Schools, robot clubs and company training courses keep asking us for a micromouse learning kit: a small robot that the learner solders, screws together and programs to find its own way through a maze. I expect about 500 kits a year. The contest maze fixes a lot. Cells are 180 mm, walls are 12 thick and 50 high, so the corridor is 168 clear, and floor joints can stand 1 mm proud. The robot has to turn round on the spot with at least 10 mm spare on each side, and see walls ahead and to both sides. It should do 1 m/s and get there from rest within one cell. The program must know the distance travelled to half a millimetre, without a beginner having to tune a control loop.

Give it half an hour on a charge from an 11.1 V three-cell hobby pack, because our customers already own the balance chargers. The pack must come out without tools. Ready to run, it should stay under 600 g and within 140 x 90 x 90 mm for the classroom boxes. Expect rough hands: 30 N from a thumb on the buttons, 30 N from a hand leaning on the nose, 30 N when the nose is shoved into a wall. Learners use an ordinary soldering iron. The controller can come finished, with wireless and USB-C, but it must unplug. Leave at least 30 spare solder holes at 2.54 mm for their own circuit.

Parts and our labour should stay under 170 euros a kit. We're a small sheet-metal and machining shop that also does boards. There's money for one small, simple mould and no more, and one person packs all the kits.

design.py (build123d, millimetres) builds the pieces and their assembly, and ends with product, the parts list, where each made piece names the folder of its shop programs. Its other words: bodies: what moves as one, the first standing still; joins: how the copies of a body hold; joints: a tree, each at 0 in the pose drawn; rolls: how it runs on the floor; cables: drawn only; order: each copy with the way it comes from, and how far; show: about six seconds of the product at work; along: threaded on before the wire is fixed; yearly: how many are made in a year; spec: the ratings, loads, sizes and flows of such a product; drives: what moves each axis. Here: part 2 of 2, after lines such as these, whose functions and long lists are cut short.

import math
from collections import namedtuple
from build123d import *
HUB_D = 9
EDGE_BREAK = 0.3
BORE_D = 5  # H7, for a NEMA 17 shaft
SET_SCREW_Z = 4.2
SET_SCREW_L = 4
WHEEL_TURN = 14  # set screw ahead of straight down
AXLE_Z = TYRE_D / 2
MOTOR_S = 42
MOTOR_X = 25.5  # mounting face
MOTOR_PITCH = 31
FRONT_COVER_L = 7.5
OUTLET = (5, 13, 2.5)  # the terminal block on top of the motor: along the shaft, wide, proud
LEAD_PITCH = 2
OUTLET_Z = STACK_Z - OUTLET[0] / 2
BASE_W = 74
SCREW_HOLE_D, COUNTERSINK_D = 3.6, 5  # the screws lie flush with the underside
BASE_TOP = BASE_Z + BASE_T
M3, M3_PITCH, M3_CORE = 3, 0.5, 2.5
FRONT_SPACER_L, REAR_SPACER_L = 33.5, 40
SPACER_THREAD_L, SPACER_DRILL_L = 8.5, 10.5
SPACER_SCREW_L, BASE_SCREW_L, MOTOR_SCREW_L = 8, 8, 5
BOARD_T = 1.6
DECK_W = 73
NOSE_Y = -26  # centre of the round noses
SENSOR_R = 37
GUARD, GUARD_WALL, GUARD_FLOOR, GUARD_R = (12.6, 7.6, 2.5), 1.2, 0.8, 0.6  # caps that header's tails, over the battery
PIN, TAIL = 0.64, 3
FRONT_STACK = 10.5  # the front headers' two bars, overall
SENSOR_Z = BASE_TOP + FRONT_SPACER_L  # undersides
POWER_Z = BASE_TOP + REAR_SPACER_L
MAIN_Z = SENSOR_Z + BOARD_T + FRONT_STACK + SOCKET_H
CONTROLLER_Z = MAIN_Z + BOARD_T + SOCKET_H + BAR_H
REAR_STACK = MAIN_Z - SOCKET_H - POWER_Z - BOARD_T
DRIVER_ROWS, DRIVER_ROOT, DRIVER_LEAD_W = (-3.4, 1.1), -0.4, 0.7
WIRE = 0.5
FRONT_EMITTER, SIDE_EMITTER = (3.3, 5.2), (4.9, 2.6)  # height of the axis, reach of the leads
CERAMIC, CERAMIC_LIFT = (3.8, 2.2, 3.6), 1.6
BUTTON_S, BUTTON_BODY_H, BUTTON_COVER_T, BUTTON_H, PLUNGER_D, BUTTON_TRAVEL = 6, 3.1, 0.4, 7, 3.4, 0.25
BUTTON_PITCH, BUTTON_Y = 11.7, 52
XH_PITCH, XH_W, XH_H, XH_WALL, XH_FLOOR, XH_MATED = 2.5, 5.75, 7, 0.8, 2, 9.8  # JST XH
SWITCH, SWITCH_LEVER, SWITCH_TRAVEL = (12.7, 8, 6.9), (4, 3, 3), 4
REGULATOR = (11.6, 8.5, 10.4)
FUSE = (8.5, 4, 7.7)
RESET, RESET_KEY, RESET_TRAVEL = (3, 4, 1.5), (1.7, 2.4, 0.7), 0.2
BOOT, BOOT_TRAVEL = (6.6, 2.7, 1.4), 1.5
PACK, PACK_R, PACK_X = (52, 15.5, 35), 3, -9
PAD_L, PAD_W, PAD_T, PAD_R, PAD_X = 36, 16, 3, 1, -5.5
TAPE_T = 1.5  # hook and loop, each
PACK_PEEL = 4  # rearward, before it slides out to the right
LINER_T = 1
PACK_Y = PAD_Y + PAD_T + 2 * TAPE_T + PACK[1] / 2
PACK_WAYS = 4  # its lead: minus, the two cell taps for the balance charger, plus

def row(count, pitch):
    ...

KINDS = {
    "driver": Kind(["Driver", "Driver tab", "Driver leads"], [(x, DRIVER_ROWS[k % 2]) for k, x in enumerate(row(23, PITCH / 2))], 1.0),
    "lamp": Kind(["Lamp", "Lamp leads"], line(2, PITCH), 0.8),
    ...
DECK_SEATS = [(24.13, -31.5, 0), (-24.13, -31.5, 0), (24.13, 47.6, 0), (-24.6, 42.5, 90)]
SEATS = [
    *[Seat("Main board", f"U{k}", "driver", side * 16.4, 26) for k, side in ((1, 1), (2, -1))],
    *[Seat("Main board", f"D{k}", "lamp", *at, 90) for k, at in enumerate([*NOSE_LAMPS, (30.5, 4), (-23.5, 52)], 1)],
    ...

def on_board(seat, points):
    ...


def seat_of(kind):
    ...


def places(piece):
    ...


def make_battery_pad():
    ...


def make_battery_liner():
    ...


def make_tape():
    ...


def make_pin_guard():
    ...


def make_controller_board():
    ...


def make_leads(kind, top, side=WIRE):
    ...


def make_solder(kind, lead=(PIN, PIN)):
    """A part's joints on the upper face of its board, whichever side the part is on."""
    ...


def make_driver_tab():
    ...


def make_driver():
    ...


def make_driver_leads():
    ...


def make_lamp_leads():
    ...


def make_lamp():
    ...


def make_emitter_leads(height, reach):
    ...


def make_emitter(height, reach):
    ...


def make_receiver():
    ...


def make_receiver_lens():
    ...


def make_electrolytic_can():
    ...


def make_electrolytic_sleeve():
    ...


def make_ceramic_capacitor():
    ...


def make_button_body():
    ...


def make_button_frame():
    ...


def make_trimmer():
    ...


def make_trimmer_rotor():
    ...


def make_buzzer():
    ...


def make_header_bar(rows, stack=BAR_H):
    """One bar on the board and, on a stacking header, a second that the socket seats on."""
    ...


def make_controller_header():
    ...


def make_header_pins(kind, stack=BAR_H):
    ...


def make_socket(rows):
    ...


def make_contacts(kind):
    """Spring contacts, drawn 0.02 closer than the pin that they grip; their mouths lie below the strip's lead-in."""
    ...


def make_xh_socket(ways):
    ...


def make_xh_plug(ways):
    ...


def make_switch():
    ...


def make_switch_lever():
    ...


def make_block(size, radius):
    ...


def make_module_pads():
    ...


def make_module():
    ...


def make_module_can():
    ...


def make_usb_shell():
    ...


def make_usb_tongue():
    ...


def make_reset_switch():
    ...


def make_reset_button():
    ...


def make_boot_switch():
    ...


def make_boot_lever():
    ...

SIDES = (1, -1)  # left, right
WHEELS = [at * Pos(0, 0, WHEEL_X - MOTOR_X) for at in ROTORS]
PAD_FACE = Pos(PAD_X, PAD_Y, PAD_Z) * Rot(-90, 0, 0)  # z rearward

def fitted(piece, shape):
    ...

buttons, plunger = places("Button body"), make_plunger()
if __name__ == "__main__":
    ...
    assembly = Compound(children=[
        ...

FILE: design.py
        Pos(0, 0, CONTROLLER_Z) * make_controller_board(),  # Controller board-1
        *fitted("Driver", make_driver()),  # Driver
        *fitted("Driver tab", make_driver_tab()),  # Driver tab
        *fitted("Driver leads", make_driver_leads()),  # Driver leads
        *fitted("Lamp", make_lamp()),  # Lamp
        *fitted("Lamp leads", make_lamp_leads()),  # Lamp leads
        *fitted("Front emitter", make_emitter(*FRONT_EMITTER)),  # Front emitter
        *fitted("Front emitter leads", make_emitter_leads(*FRONT_EMITTER)),  # Front emitter leads
        *fitted("Side emitter", make_emitter(*SIDE_EMITTER)),  # Side emitter
        *fitted("Side emitter leads", make_emitter_leads(*SIDE_EMITTER)),  # Side emitter leads
        *fitted("Receiver", make_receiver()),  # Receiver
        *fitted("Receiver lens", make_receiver_lens()),  # Receiver lens
        *fitted("Electrolytic sleeve", make_electrolytic_sleeve()),  # Electrolytic sleeve
        *fitted("Electrolytic can", make_electrolytic_can()),  # Electrolytic can
        *fitted("Ceramic capacitor", make_ceramic_capacitor()),  # Ceramic capacitor
        *fitted("Ceramic leads", make_leads("ceramic", CERAMIC_LIFT)),  # Ceramic leads
        *fitted("Button body", make_button_body()),  # Button body
        *fitted("Button frame", make_button_frame()),  # Button frame
        buttons[0] * plunger,  # Blue plunger-1
        buttons[1] * plunger,  # Yellow plunger-1
        buttons[2] * plunger,  # Red plunger-1
        *fitted("Trimmer", make_trimmer()),  # Trimmer
        *fitted("Trimmer rotor", make_trimmer_rotor()),  # Trimmer rotor
        *fitted("Trimmer leads", make_leads("trimmer", 0)),  # Trimmer leads
        *fitted("Buzzer", make_buzzer()),  # Buzzer
        *fitted("Buzzer leads", make_leads("buzzer", 0)),  # Buzzer leads
        *fitted("Controller socket", make_socket(14)),  # Controller socket
        *fitted("Controller contacts", make_contacts("controller socket")),  # Controller contacts
        *fitted("Controller header", make_controller_header()),  # Controller header
        *fitted("Controller pins", make_header_pins("controller header")),  # Controller pins
        *fitted("Controller pins", make_solder("controller header")),  # Controller solder
        *fitted("Deck contacts", make_solder("deck socket")),  # Deck solder
        *fitted("Motor socket pins", make_solder("motor socket")),  # Motor socket solder
        *fitted("Driver leads", make_solder("driver", (DRIVER_LEAD_W, WIRE))),  # Driver solder
        *fitted("Front emitter leads", make_solder("front emitter", (WIRE, WIRE))),  # Front emitter solder
        *fitted("Side emitter leads", make_solder("side emitter", (WIRE, WIRE))),  # Side emitter solder
        *fitted("Receiver", make_solder("receiver", (WIRE, WIRE))),  # Receiver solder
        *fitted("Deck socket", make_socket(4)),  # Deck socket
        *fitted("Deck contacts", make_contacts("deck socket")),  # Deck contacts
        *fitted("Front header", make_header_bar(4, FRONT_STACK)),  # Front header
        *fitted("Front pins", make_header_pins("front header", FRONT_STACK)),  # Front pins
        *fitted("Rear header", make_header_bar(4, REAR_STACK)),  # Rear header
        *fitted("Rear pins", make_header_pins("rear header", REAR_STACK)),  # Rear pins
        *fitted("Motor socket", make_xh_socket(6)),  # Motor socket
        *fitted("Motor socket pins", make_leads("motor socket", XH_H - 0.5, PIN)),  # Motor socket pins
        *fitted("Motor socket", make_xh_plug(6)),  # Motor plug
        *fitted("Battery socket", make_xh_socket(PACK_WAYS)),  # Battery socket
        *fitted("Battery socket pins", make_leads("battery socket", XH_H - 0.5, PIN)),  # Battery socket pins
        *fitted("Battery socket", make_xh_plug(PACK_WAYS)),  # Battery plug
        *fitted("Switch", make_switch()),  # Switch
        *fitted("Switch lever", make_switch_lever()),  # Switch lever
        *fitted("Regulator", make_block(REGULATOR, EDGE_BREAK)),  # Regulator
        *fitted("Regulator leads", make_leads("regulator", 0)),  # Regulator leads
        *fitted("Fuse", make_block(FUSE, EDGE_BREAK)),  # Fuse
        *fitted("Fuse leads", make_leads("fuse", 0)),  # Fuse leads
        *fitted("Module", make_module()),  # Module
        *fitted("Module can", make_module_can()),  # Module can
        *fitted("Module pads", make_module_pads()),  # Module pads
        *fitted("USB shell", make_usb_shell()),  # USB shell
        *fitted("USB tongue", make_usb_tongue()),  # USB tongue
        *fitted("Reset switch", make_reset_switch()),  # Reset switch
        *fitted("Reset button", make_reset_button()),  # Reset button
        *fitted("Boot switch", make_boot_switch()),  # Boot switch
        *fitted("Boot lever", make_boot_lever()),  # Boot lever
        Pos(*DECK_SEATS[3][:2], POWER_Z - GUARD[2]) * make_pin_guard(),  # Pin guard-1
        PAD_FACE * make_battery_pad(),  # Battery pad-1
        PAD_FACE * Pos(0, 0, PAD_T) * make_tape(),  # Hook tape-1
        PAD_FACE * Pos(0, 0, PAD_T + TAPE_T) * make_tape(),  # Loop tape-1
        Pos(PACK_X, PACK_Y, BASE_TOP) * make_battery_liner(),  # Battery liner-1
        Pos(PACK_X, PACK_Y, BASE_TOP + LINER_T) * make_block(PACK, PACK_R),  # Battery-1
    ])


def unit(name, parts):
    """The pieces of one bought unit: name: (material, finish, grams)."""
    return {piece: {"bought": name, "material": material, "finish": finish, "grams": grams} for piece, (material, finish, grams) in parts.items()}


def made(material, finish, name, **more):
    return {name: {"folder": name.lower().replace(" ", "_"), "material": material, "finish": finish, **more}}


def m3(start, end, male=False):
    return {"male": male, "d": M3, "pitch": M3_PITCH, "from": list(start), "to": list(end)}


def low_head_screw(length):
    return {"bought": f"ultra-low-head socket screw M3x{length}, A2", "material": "stainless steel 304", "finish": "stainless steel",
            "grams": round(0.15 + 0.05 * length, 2), "threads": [m3((0, 0, 0), (0, 0, -length), True)]}


def spacer_threads(length):
    return [m3((0, 0, 0), (0, 0, SPACER_THREAD_L)), m3((0, 0, length), (0, 0, length - SPACER_THREAD_L))]


def copies(piece, *numbers):
    return [f"{piece}-{n}" for n in numbers]


SOLDER = {"controller header": "Controller solder", "deck socket": "Deck solder", "motor socket": "Motor socket solder", "driver": "Driver solder",
          "front emitter": "Front emitter solder", "side emitter": "Side emitter solder", "receiver": "Receiver solder"}
PLUNGERS = ["Blue plunger", "Yellow plunger", "Red plunger"]


def members(seat):
    """The copies that make up the part on a seat; the last is the soldered one."""
    number = [s for s in SEATS if s.kind == seat.kind].index(seat) + 1
    plunger = [f"{PLUNGERS[number - 1]}-1"] if seat.kind == "button" else []
    return plunger + [f"{piece}-{number}" for piece in KINDS[seat.kind].pieces]


def solder_on(seat):
    return members(seat)[-1].replace(KINDS[seat.kind].pieces[-1], SOLDER[seat.kind])


def soldering(board):
    seats = [s for s in SEATS if s.board == board]
    return [{"put": [f"{board}-1"]}, *[{"put": members(s), "from": [0, 0, -1 if s.under else 1], "travel": 12} for s in seats],
            *[{"put": [solder_on(s)], "in_place": "poured"} for s in seats if s.kind in SOLDER]]


def tin(grams):
    return "tinned copper", "tin", grams


def black(grams):
    return "PBT-GF30", "black plastic", grams


def gilt(grams):
    return "phosphor bronze", "gold", grams


MOTOR = {
    "Motor front cover": ("aluminium A380", "aluminium", 22), "Motor stator": ("electrical steel", "black paint", 58),
    "Motor coils": ("copper", "copper", 16), "Motor rear cover": ("aluminium A380", "aluminium", 21),
    "Motor terminal": ("PA6", "white plastic", 0.5), "Motor tie screws": ("steel", "zinc steel", 4.5),
    "Motor bearings": ("bearing steel 100Cr6", "ground steel", 9.5), "Motor wave washer": ("spring steel", "blackened steel", 0.2),
    "Motor rotor": ("steel", "ground steel", 28)}
BUTTON = "push button DTS-63, 6 mm square, coloured stem 7 high, 1.6 N"
PIECES = {
    **made("aluminium 5052-H32", "#151515 anodised aluminium", "Base plate"),
    **made("PET", "#d8d8d0 plastic", "Skid"),
    **made("cork", "cork", "Battery pad"),
    **made("felt", "black felt", "Battery liner"),
    **made("PA12", "black plastic", "Pin guard"),
    **made("acetal (POM)", "white plastic", "Front spacer", threads=spacer_threads(FRONT_SPACER_L)),
    **made("acetal (POM)", "white plastic", "Rear spacer", threads=spacer_threads(REAR_SPACER_L)),
    **made("aluminium 6061-T6", "aluminium", "Wheel", threads=[m3((HUB_D / 2, 0, SET_SCREW_Z), (BORE_D / 2, 0, SET_SCREW_Z))]),
    **made("rubber NR", "black rubber", "Tyre"),
    **made("FR4", "#b5121e plastic", "Main board"),
    **made("FR4", "#b5121e plastic", "Sensor board"),
    **made("FR4", "#b5121e plastic", "Power board"),
    **made("FR4", "black plastic", "Controller board"),
    "Base screw": {"bought": f"small-head countersunk socket screw M3x{BASE_SCREW_L}, head {COUNTERSINK_D} across, A2", "material": "stainless steel 304",
                   "finish": "stainless steel", "grams": 0.42, "threads": [m3((0, 0, (M3 - COUNTERSINK_D) / 2), (0, 0, -BASE_SCREW_L), True)]},
    "Spacer screw": low_head_screw(SPACER_SCREW_L),
    "Motor screw": low_head_screw(MOTOR_SCREW_L),
    "Set screw": {"bought": f"ISO4026 M3x{SET_SCREW_L}", "finish": "blackened steel"},
    **unit("hybrid stepper motor NEMA 17, 42 x 24, 1.8 degrees, unipolar, six leads, 0.95 A 3.4 ohm, 0.09 N m, ball bearings", MOTOR),
    **unit("unipolar stepper driver SLA7078MRT, 3 A", {"Driver": ("epoxy", "#1c1e1e plastic", 3.2), "Driver tab": ("aluminium", "aluminium", 1.8), "Driver leads": tin(0.6)}),
    **unit("LED 5 mm, milky lens, 20 mA", {"Lamp": ("epoxy", "#f3e9ee plastic", 0.22), "Lamp leads": tin(0.02)}),
    **unit("LED 5 mm, clear, red, 15 degrees, 50 mA, long bend", {"Front emitter": ("epoxy", "clear", 0.2), "Front emitter leads": tin(0.08)}),
    **unit("LED 5 mm, clear, red, 15 degrees, 50 mA, high bend", {"Side emitter": ("epoxy", "clear", 0.2), "Side emitter leads": tin(0.08)}),
    **unit("phototransistor ST-1KL3A, TO-18", {"Receiver": ("steel", "nickel", 0.3), "Receiver lens": ("glass", "#3a2412 plastic", 0.04)}),
    **unit("electrolytic capacitor 470 uF 35 V, 10 x 16", {"Electrolytic sleeve": ("PET", "black plastic", 0.3), "Electrolytic can": ("aluminium", "aluminium", 1.6)}),
    **unit("multilayer ceramic capacitor, radial 2.54", {"Ceramic capacitor": ("epoxy", "#1c9be0 plastic", 0.08), "Ceramic leads": tin(0.02)}),
    **unit(BUTTON, {"Button body": black(0.15), "Button frame": ("steel", "tin", 0.12), "Blue plunger": ("PA6", "#2a7fd0 plastic", 0.04),
                    "Yellow plunger": ("PA6", "#ecd01c plastic", 0.04), "Red plunger": ("PA6", "#c8283a plastic", 0.04)}),
    **unit("cermet trimmer 7 mm, 1 kohm, single turn of 270 degrees", {"Trimmer": ("PBT-GF30", "#1463cf plastic", 0.35), "Trimmer rotor": ("brass", "nickel", 0.1), "Trimmer leads": tin(0.02)}),
    **unit("piezo buzzer 17 mm, 4 kHz", {"Buzzer": black(1.2), "Buzzer leads": tin(0.01)}),
    **unit("board-to-board connector socket, 28 ways in two rows at 2.54, 3 A", {"Controller socket": black(1.5), "Controller contacts": gilt(0.9)}),
    **unit("pin header 2x14, 2.54 mm pitch, straight", {"Controller header": black(0.55), "Controller pins": ("brass", "tin", 1.1)}),
    **unit("board-to-board connector socket, 8 ways in two rows at 2.54, 3 A", {"Deck socket": black(0.45), "Deck contacts": ("phosphor bronze", "tin", 0.25)}),
    **unit(f"stacking pin header 2x4, 2.54 mm pitch, stack {FRONT_STACK:g}", {"Front header": black(0.3), "Front pins": gilt(0.55)}),
    **unit(f"pin header 2x4, 2.54 mm pitch, insulator {REAR_STACK:g} high", {"Rear header": black(0.25), "Rear pins": gilt(0.35)}),
    **unit("connector socket JST B6B-XH-A, 3 A", {"Motor socket": ("PA6", "white plastic", 0.45), "Motor socket pins": tin(0.2)}),
    **unit("connector plug JST XHP-6 with crimp contacts, 3 A", {"Motor plug": ("PA6", "white plastic", 0.6)}),
    **unit("connector socket JST B4B-XH-A, 3 A", {"Battery socket": ("PA6", "white plastic", 0.33), "Battery socket pins": tin(0.14)}),
    **unit("connector plug JST XHP-4 with crimp contacts, 3 A", {"Battery plug": ("PA6", "white plastic", 0.42)}),
    **unit("slide switch SPDT, 12.7 x 6.9, 4 mm travel, right angle, 3 A", {"Switch": ("steel", "zinc steel", 1.5), "Switch lever": ("acetal (POM)", "black plastic", 0.1)}),
    **unit("switching regulator R-78E3.3-0.5, 3.3 V 0.5 A", {"Regulator": black(1.9), "Regulator leads": tin(0.02)}),
    **unit("radial-lead fuse 3 A, slow, 8.5 x 4 x 7.7, leads 5.08 apart", {"Fuse": black(0.4), "Fuse leads": tin(0.01)}),
    **unit("wireless module ESP32-S3-WROOM-1 N16R8", {"Module": ("FR4", "#1d1f20 plastic", 1.2), "Module can": ("nickel silver", "nickel", 1), "Module pads": gilt(0.05)}),
    **unit("USB Type-C receptacle USB4105, 16 pins", {"USB shell": ("stainless steel 304", "nickel", 0.4), "USB tongue": black(0.15)}),
    **unit("tactile switch 3 x 4, surface mount", {"Reset switch": ("steel", "nickel", 0.04), "Reset button": ("PA6", "#3d2f22 plastic", 0.01)}),
    **unit("slide switch SPDT 6.6 x 2.7, surface mount", {"Boot switch": ("steel", "tin", 0.05), "Boot lever": black(0.01)}),
    **{piece: {"bought": f"cored solder wire Sn-3Ag-0.5Cu, for {len(KINDS[kind].pins)} joints", "material": "tin", "finish": "tin",
               "grams": round(0.008 * len(KINDS[kind].pins), 2)} for kind, piece in SOLDER.items()},
    **unit(f"self-adhesive hook-and-loop tape, {PAD_W} wide", {"Hook tape": ("PA6", "black plastic", 0.3), "Loop tape": ("PA6", "black plastic", 0.3)}),
    # A hobby pack: it is charged off the robot on a balance charger; in use only the fuse and the program's stop at 10 V guard it, until the power board has its cut-off circuit
    **unit("lithium polymer battery 3S 11.1 V 950 mAh with four-wire balance lead", {"Battery": ("lithium polymer", "#e4e6e8 plastic", 63)}),
}
PIECES["Motor front cover"]["threads"] = [m3((x, y, 0), (x, y, -FRONT_COVER_L)) for x in row(2, MOTOR_PITCH) for y in row(2, MOTOR_PITCH)]


def cable(d, colour, way):
    return {"d": d, "finish": f"{colour} plastic", "through": [["chassis", list(point), list(heading)] for point, heading in way]}


def motor_lead(side, k, colour):
    """One of a motor's six leads: up from its terminal block, forward and back in a service loop over the motor, and into its plug from below."""
    seat = next(s for s in SEATS if s.kind == "motor socket" and s.x * side > 0)
    x, top, mouth = abs(seat.x) + row(6, XH_PITCH)[k], AXLE_Z + MOTOR_S / 2, MAIN_Z - XH_MATED
    start, y, bend = MOTOR_X + OUTLET_Z, row(6, LEAD_PITCH)[k], 3.6
    low, high, front = top + 1.2, top + 1.2 + 2 * bend, -MOTOR_S / 2
    way = [((start, y, top + OUTLET[2]), (0, 0, 1)),
           (((start + x) / 2, y - 3, high - 1), (x - start, -8, 3)),
           ((x, y - 11, high), (0, -1, 0)),
           ((x, front, high), (0, -1, 0)),
           ((x, front - bend, low + bend), (0, 0, -1)),
           ((x, front, low), (0, 1, 0)),
           ((x, -front, low), (0, 1, 0)),
           ((x, seat.y - bend, mouth - bend), (0, 1, 0)),
           ((x, seat.y, mouth), (0, 0, 1))]
    if (side, k) == (1, 5):  # the left motor's outermost lead hangs in a loop behind the wheel instead
        back = MOTOR_S / 2 + PAD_T
        way[1:-1] = [(((start + x) / 2, y + 2, high - 1), (1, 0.4, 0)), ((x, 17, top + 4.5), (0, 1, -0.6)), ((x, 26, top - 6), (0, 0.55, -1)),
                     ((x, 28.3, top - 16), (0, 0, -1)), ((x - bend, 26, top - 20.5), (-1, -0.7, 0)), ((x - 2 * bend, back, top - 16), (0, 0, 1)),
                     ((x - 2 * bend, back, top - 10), (0, 0, 1)), ((x - bend, 28.3, top - 3.8), (1, 1.2, 0.4))]
    return cable(1, colour, [((side * p[0], p[1], p[2]), (side * d[0], d[1], d[2])) for p, d in way])


def battery_lead(k, colour):
    """From the tabs at the pack's right end, along its back and up into the plug, to pin k + 1 of the socket; pin 1 is minus."""
    seat, bend = seat_of("battery socket"), 4.5
    x, mouth = on_board(seat, KINDS[seat.kind].pins)[k][0], POWER_Z - XH_MATED
    tabs, back, z = PACK_X - PACK[0] / 2 + PACK_R, PACK_Y + PACK[1] / 2, mouth - bend - 1.5 * (PACK_WAYS - k)
    return cable(1.3, colour, [((tabs, back, z), (0, 1, 0)), ((tabs + bend, back + bend, z), (1, 0, 0)), ((x - bend, seat.y, z), (1, 0, 0)),
                               ((x, seat.y, z + bend), (0, 0, 1)), ((x, seat.y, mouth), (0, 0, 1))])


def wheel_steps(n, side):
    """The motor screws and the set screw go in with medium threadlocker, which isn't drawn"""
    out, down = [side, 0, 0], [0, -math.sin(math.radians(WHEEL_TURN)), -math.cos(math.radians(WHEEL_TURN))]
    return [{"put": copies("Motor screw", 2 * n - 1, 2 * n), "from": out, "travel": 12},
            {"put": [f"Wheel-{n}"], "from": out, "travel": 12},
            {"put": [f"Set screw-{n}"], "from": down, "travel": 25},
            {"put": [f"Tyre-{n}"], "from": out, "travel": 12}]


def joint(name, kind, at, axis, **more):
    return {"name": name, "type": kind, "on": "chassis", "moves": name, "at": list(at.position), "axis": axis, **more}


ABOVE, BELOW, BEHIND = [0, 0, 1], [0, 0, -1], [0, 1, 0]
AXES = ["left wheel", "right wheel"]
BUTTONS = ["blue button", "yellow button", "red button"]
SWITCHES = ["main switch", "motor switch"]
LEAD_COLOURS = ["red", "white", "yellow", "black", "blue", "orange"]  # plug pins 6 to 1: coil A, the two centre taps, coil B
CELL = 180  # of the maze

product = {
    "name": "Micromouse learning kit",
    "yearly": 500,
    "pieces": PIECES,
    "bodies": {"chassis": ["Base plate-1"],
               "left wheel": ["Motor rotor-1", "Wheel-1", "Tyre-1", "Set screw-1"],
               "right wheel": ["Motor rotor-2", "Wheel-2", "Tyre-2", "Set screw-2"],
               **{name: [f"{plunger}-1"] for name, plunger in zip(BUTTONS, PLUNGERS)},
               **{name: [f"Switch lever-{n}"] for n, name in enumerate(SWITCHES, 1)},
               "current trimmer": ["Trimmer rotor-1"], "reset button": ["Reset button-1"], "boot switch": ["Boot lever-1"]},
    "joins": [
        *[[members(s)[-1], f"{s.board}-1", "solder"] for s in SEATS],
        *[[solder_on(s), members(s)[-1], "solder"] for s in SEATS if s.kind in SOLDER],
        # The tyres are bonded with a contact adhesive, which peels when they are renewed
        *[[f"Tyre-{n}", f"Wheel-{n}", "glue"] for n in (1, 2)],
        # The connectors' spring contacts grip their pins, and pull apart by hand
        *[[f"Controller pins-{n}", f"Controller contacts-{n}", "press"] for n in (1, 2)],
        *[[pins, f"Deck contacts-{n}", "press"] for n, pins in enumerate(copies("Front pins", 1, 2) + copies("Rear pins", 1, 2), 1)],
        *[[f"Motor plug-{n}", f"Motor socket pins-{n}", "press"] for n in (1, 2)],
        ["Battery plug-1", "Battery socket pins-1", "press"],
        *[[stuck, "Base plate-1", "glue"] for stuck in ("Skid-1", "Skid-2", "Battery liner-1")],
        ["Pin guard-1", "Power board-1", "glue"],
        # Pad and tapes are self-adhesive. Hook and loop stand as one unit, but peel apart, and the loop tape leaves with the battery
        *[["Battery pad-1", f"Motor stator-{n}", "glue"] for n in (1, 2)],
        ["Hook tape-1", "Battery pad-1", "glue"],
        ["Battery-1", "Loop tape-1", "glue"],
    ],
    "joints": [
        *[joint(name, "hinge", at, [1, 0, 0]) for name, at in zip(AXES, WHEELS)],
        *[joint(name, "slide", at, BELOW, range=[0, BUTTON_TRAVEL]) for name, at in zip(BUTTONS, places("Button body"))],
        *[joint(name, "slide", at, [-1, 0, 0], range=[0, SWITCH_TRAVEL]) for name, at in zip(SWITCHES, places("Switch"))],
        joint("current trimmer", "hinge", places("Trimmer")[0], ABOVE, range=[-135, 135]),
        joint("reset button", "slide", places("Reset switch")[0], BELOW, range=[0, RESET_TRAVEL]),
        joint("boot switch", "slide", places("Boot switch")[0], [1, 0, 0], range=[0, BOOT_TRAVEL]),
    ],
    "drives": [{"joint": name, "by": [f"Motor stator-{n}", f"Motor rotor-{n}"], "rated": 0.06, "peak": 0.09, "speed": 2400}
               for n, name in enumerate(AXES, 1)],
    # Nose and tail slide on their skids
    "rolls": {"along": [0, -1, 0], "wheels": [["left wheel", "Tyre-1"], ["right wheel", "Tyre-2"]]},
    # Rails: the battery (11.1 V, 10 to 12.6) reaches the power board by the outer two wires of its lead and J3, then the 3 A fuse and the main switch: VBAT.
    #   The motor switch makes VM from it (mean 1.4 A holding and 2 A at most; 3.8 A in the choppers' peaks). Both go up the two rear deck connectors (3 A a pin) to the main board.
    #   There VBAT feeds the regulator (3.3 V, 0.5 A; controller 0.2 A, emitters 0.12 A, lamps 0.03 A); 3.3 V goes down the two front connectors to the sensor board.
    # Left and right motor (0.95 A a phase; the trimmer sets 0 to 1 A): drivers U1 and U2 (3 A), sockets J7 and J8, six leads each (four coil ends, two centre taps on VM).
    # Four emitters: a transistor each, its circuit and place still to be worked out, from four controller outputs; four receivers: four analogue inputs; all by the front deck connectors.
    # Three buttons and the battery divider: controller inputs on the main board. No brakes, encoders or fans.
    # Stop: the motor switch cuts VM, and both drivers sleep unless the controller holds their enable line high.
    "cables": [*[motor_lead(side, k, colour) for side in SIDES for k, colour in enumerate(LEAD_COLOURS[::side])],
               *[battery_lead(k, colour) for k, colour in enumerate(["black", "blue", "yellow", "red"])]],
    "order": [
        {"put": ["Base plate-1"]},
        {"put": copies("Skid", 1, 2), "from": BELOW, "travel": 5},
        *[{"put": [f"{piece}-{n}" for piece in MOTOR], "from": ABOVE, "travel": 50} for n in (1, 2)],
        *wheel_steps(1, 1), *wheel_steps(2, -1),
        {"put": ["Battery liner-1"], "from": ABOVE, "travel": 10},
        {"put": ["Battery pad-1"], "from": BEHIND, "travel": 20},
        {"put": ["Hook tape-1", "Loop tape-1"], "from": BEHIND, "travel": 20},
        {"put": copies("Front spacer", 1, 2) + copies("Rear spacer", 1, 2), "from": ABOVE, "travel": 50},
        {"put": copies("Base screw", 1, 2, 3, 4), "from": BELOW, "travel": 12},
        {"group": "sensors", "steps": soldering("Sensor board")},
        {"put": ["@sensors"], "from": ABOVE, "travel": 25},
        {"group": "power", "steps": [*soldering("Power board"), {"put": ["Pin guard-1"], "from": BELOW, "travel": 5}]},
        {"put": ["@power"], "from": ABOVE, "travel": 25},
        {"put": copies("Spacer screw", 1, 2, 3, 4), "from": ABOVE, "travel": 25},
        # The motors' leads are 85 to 105 long: the plugs go in with the main board on its side by the chassis, and the slack is then laid over the motors
        {"group": "deck", "steps": [*soldering("Main board"), {"put": copies("Motor plug", 1, 2), "from": BELOW, "travel": 12}]},
        {"put": ["@deck"], "from": ABOVE, "travel": 20},
        {"group": "controller", "steps": soldering("Controller board")},
        {"put": ["@controller"], "from": ABOVE, "travel": 25},
        {"put": ["Battery-1"], "path": [[0, PACK_PEEL, 0], [-60, 0, 0]]},
        {"put": ["Battery plug-1"], "path": [[0, 0, -8], [0, 25, 0]]},
    ],
    "show": [*[{"move": {name: SWITCH_TRAVEL}, "seconds": 0.3} for name in SWITCHES],
             *[{"move": {name: depth}, "seconds": 0.2} for name in BUTTONS for depth in (BUTTON_TRAVEL, 0)],
             {"light": True, "seconds": 0.3},
             {"move": {"roll": CELL}, "seconds": 1.8},
             {"light": True, "seconds": 0.5},
             {"move": {"roll": 0}, "seconds": 1.8}],
    # Loads: each motor's holding torque, a thumb on the buttons, a hand on the nose, and the nose against a wall.
    "spec": {"size": [BASE_W, 122, 80], "grams": 500, "volts": 11.1, "run_hours": 0.5,
             "loads": [*[{"joint": name, "newton_metres": 0.09} for name in AXES],
                       {"on": "Main board-1", "newtons": 30, "way": BELOW, "at": [0, BUTTON_Y, MAIN_Z + BOARD_T]},
                       {"on": "Main board-1", "newtons": 30, "way": BELOW, "at": [0, NOSE_Y - DECK_W / 4, MAIN_Z + BOARD_T]},
                       {"on": "Sensor board-1", "newtons": 30, "way": [0, 1, 0], "at": [0, NOSE_Y - SENSOR_R, SENSOR_Z]}]},
}
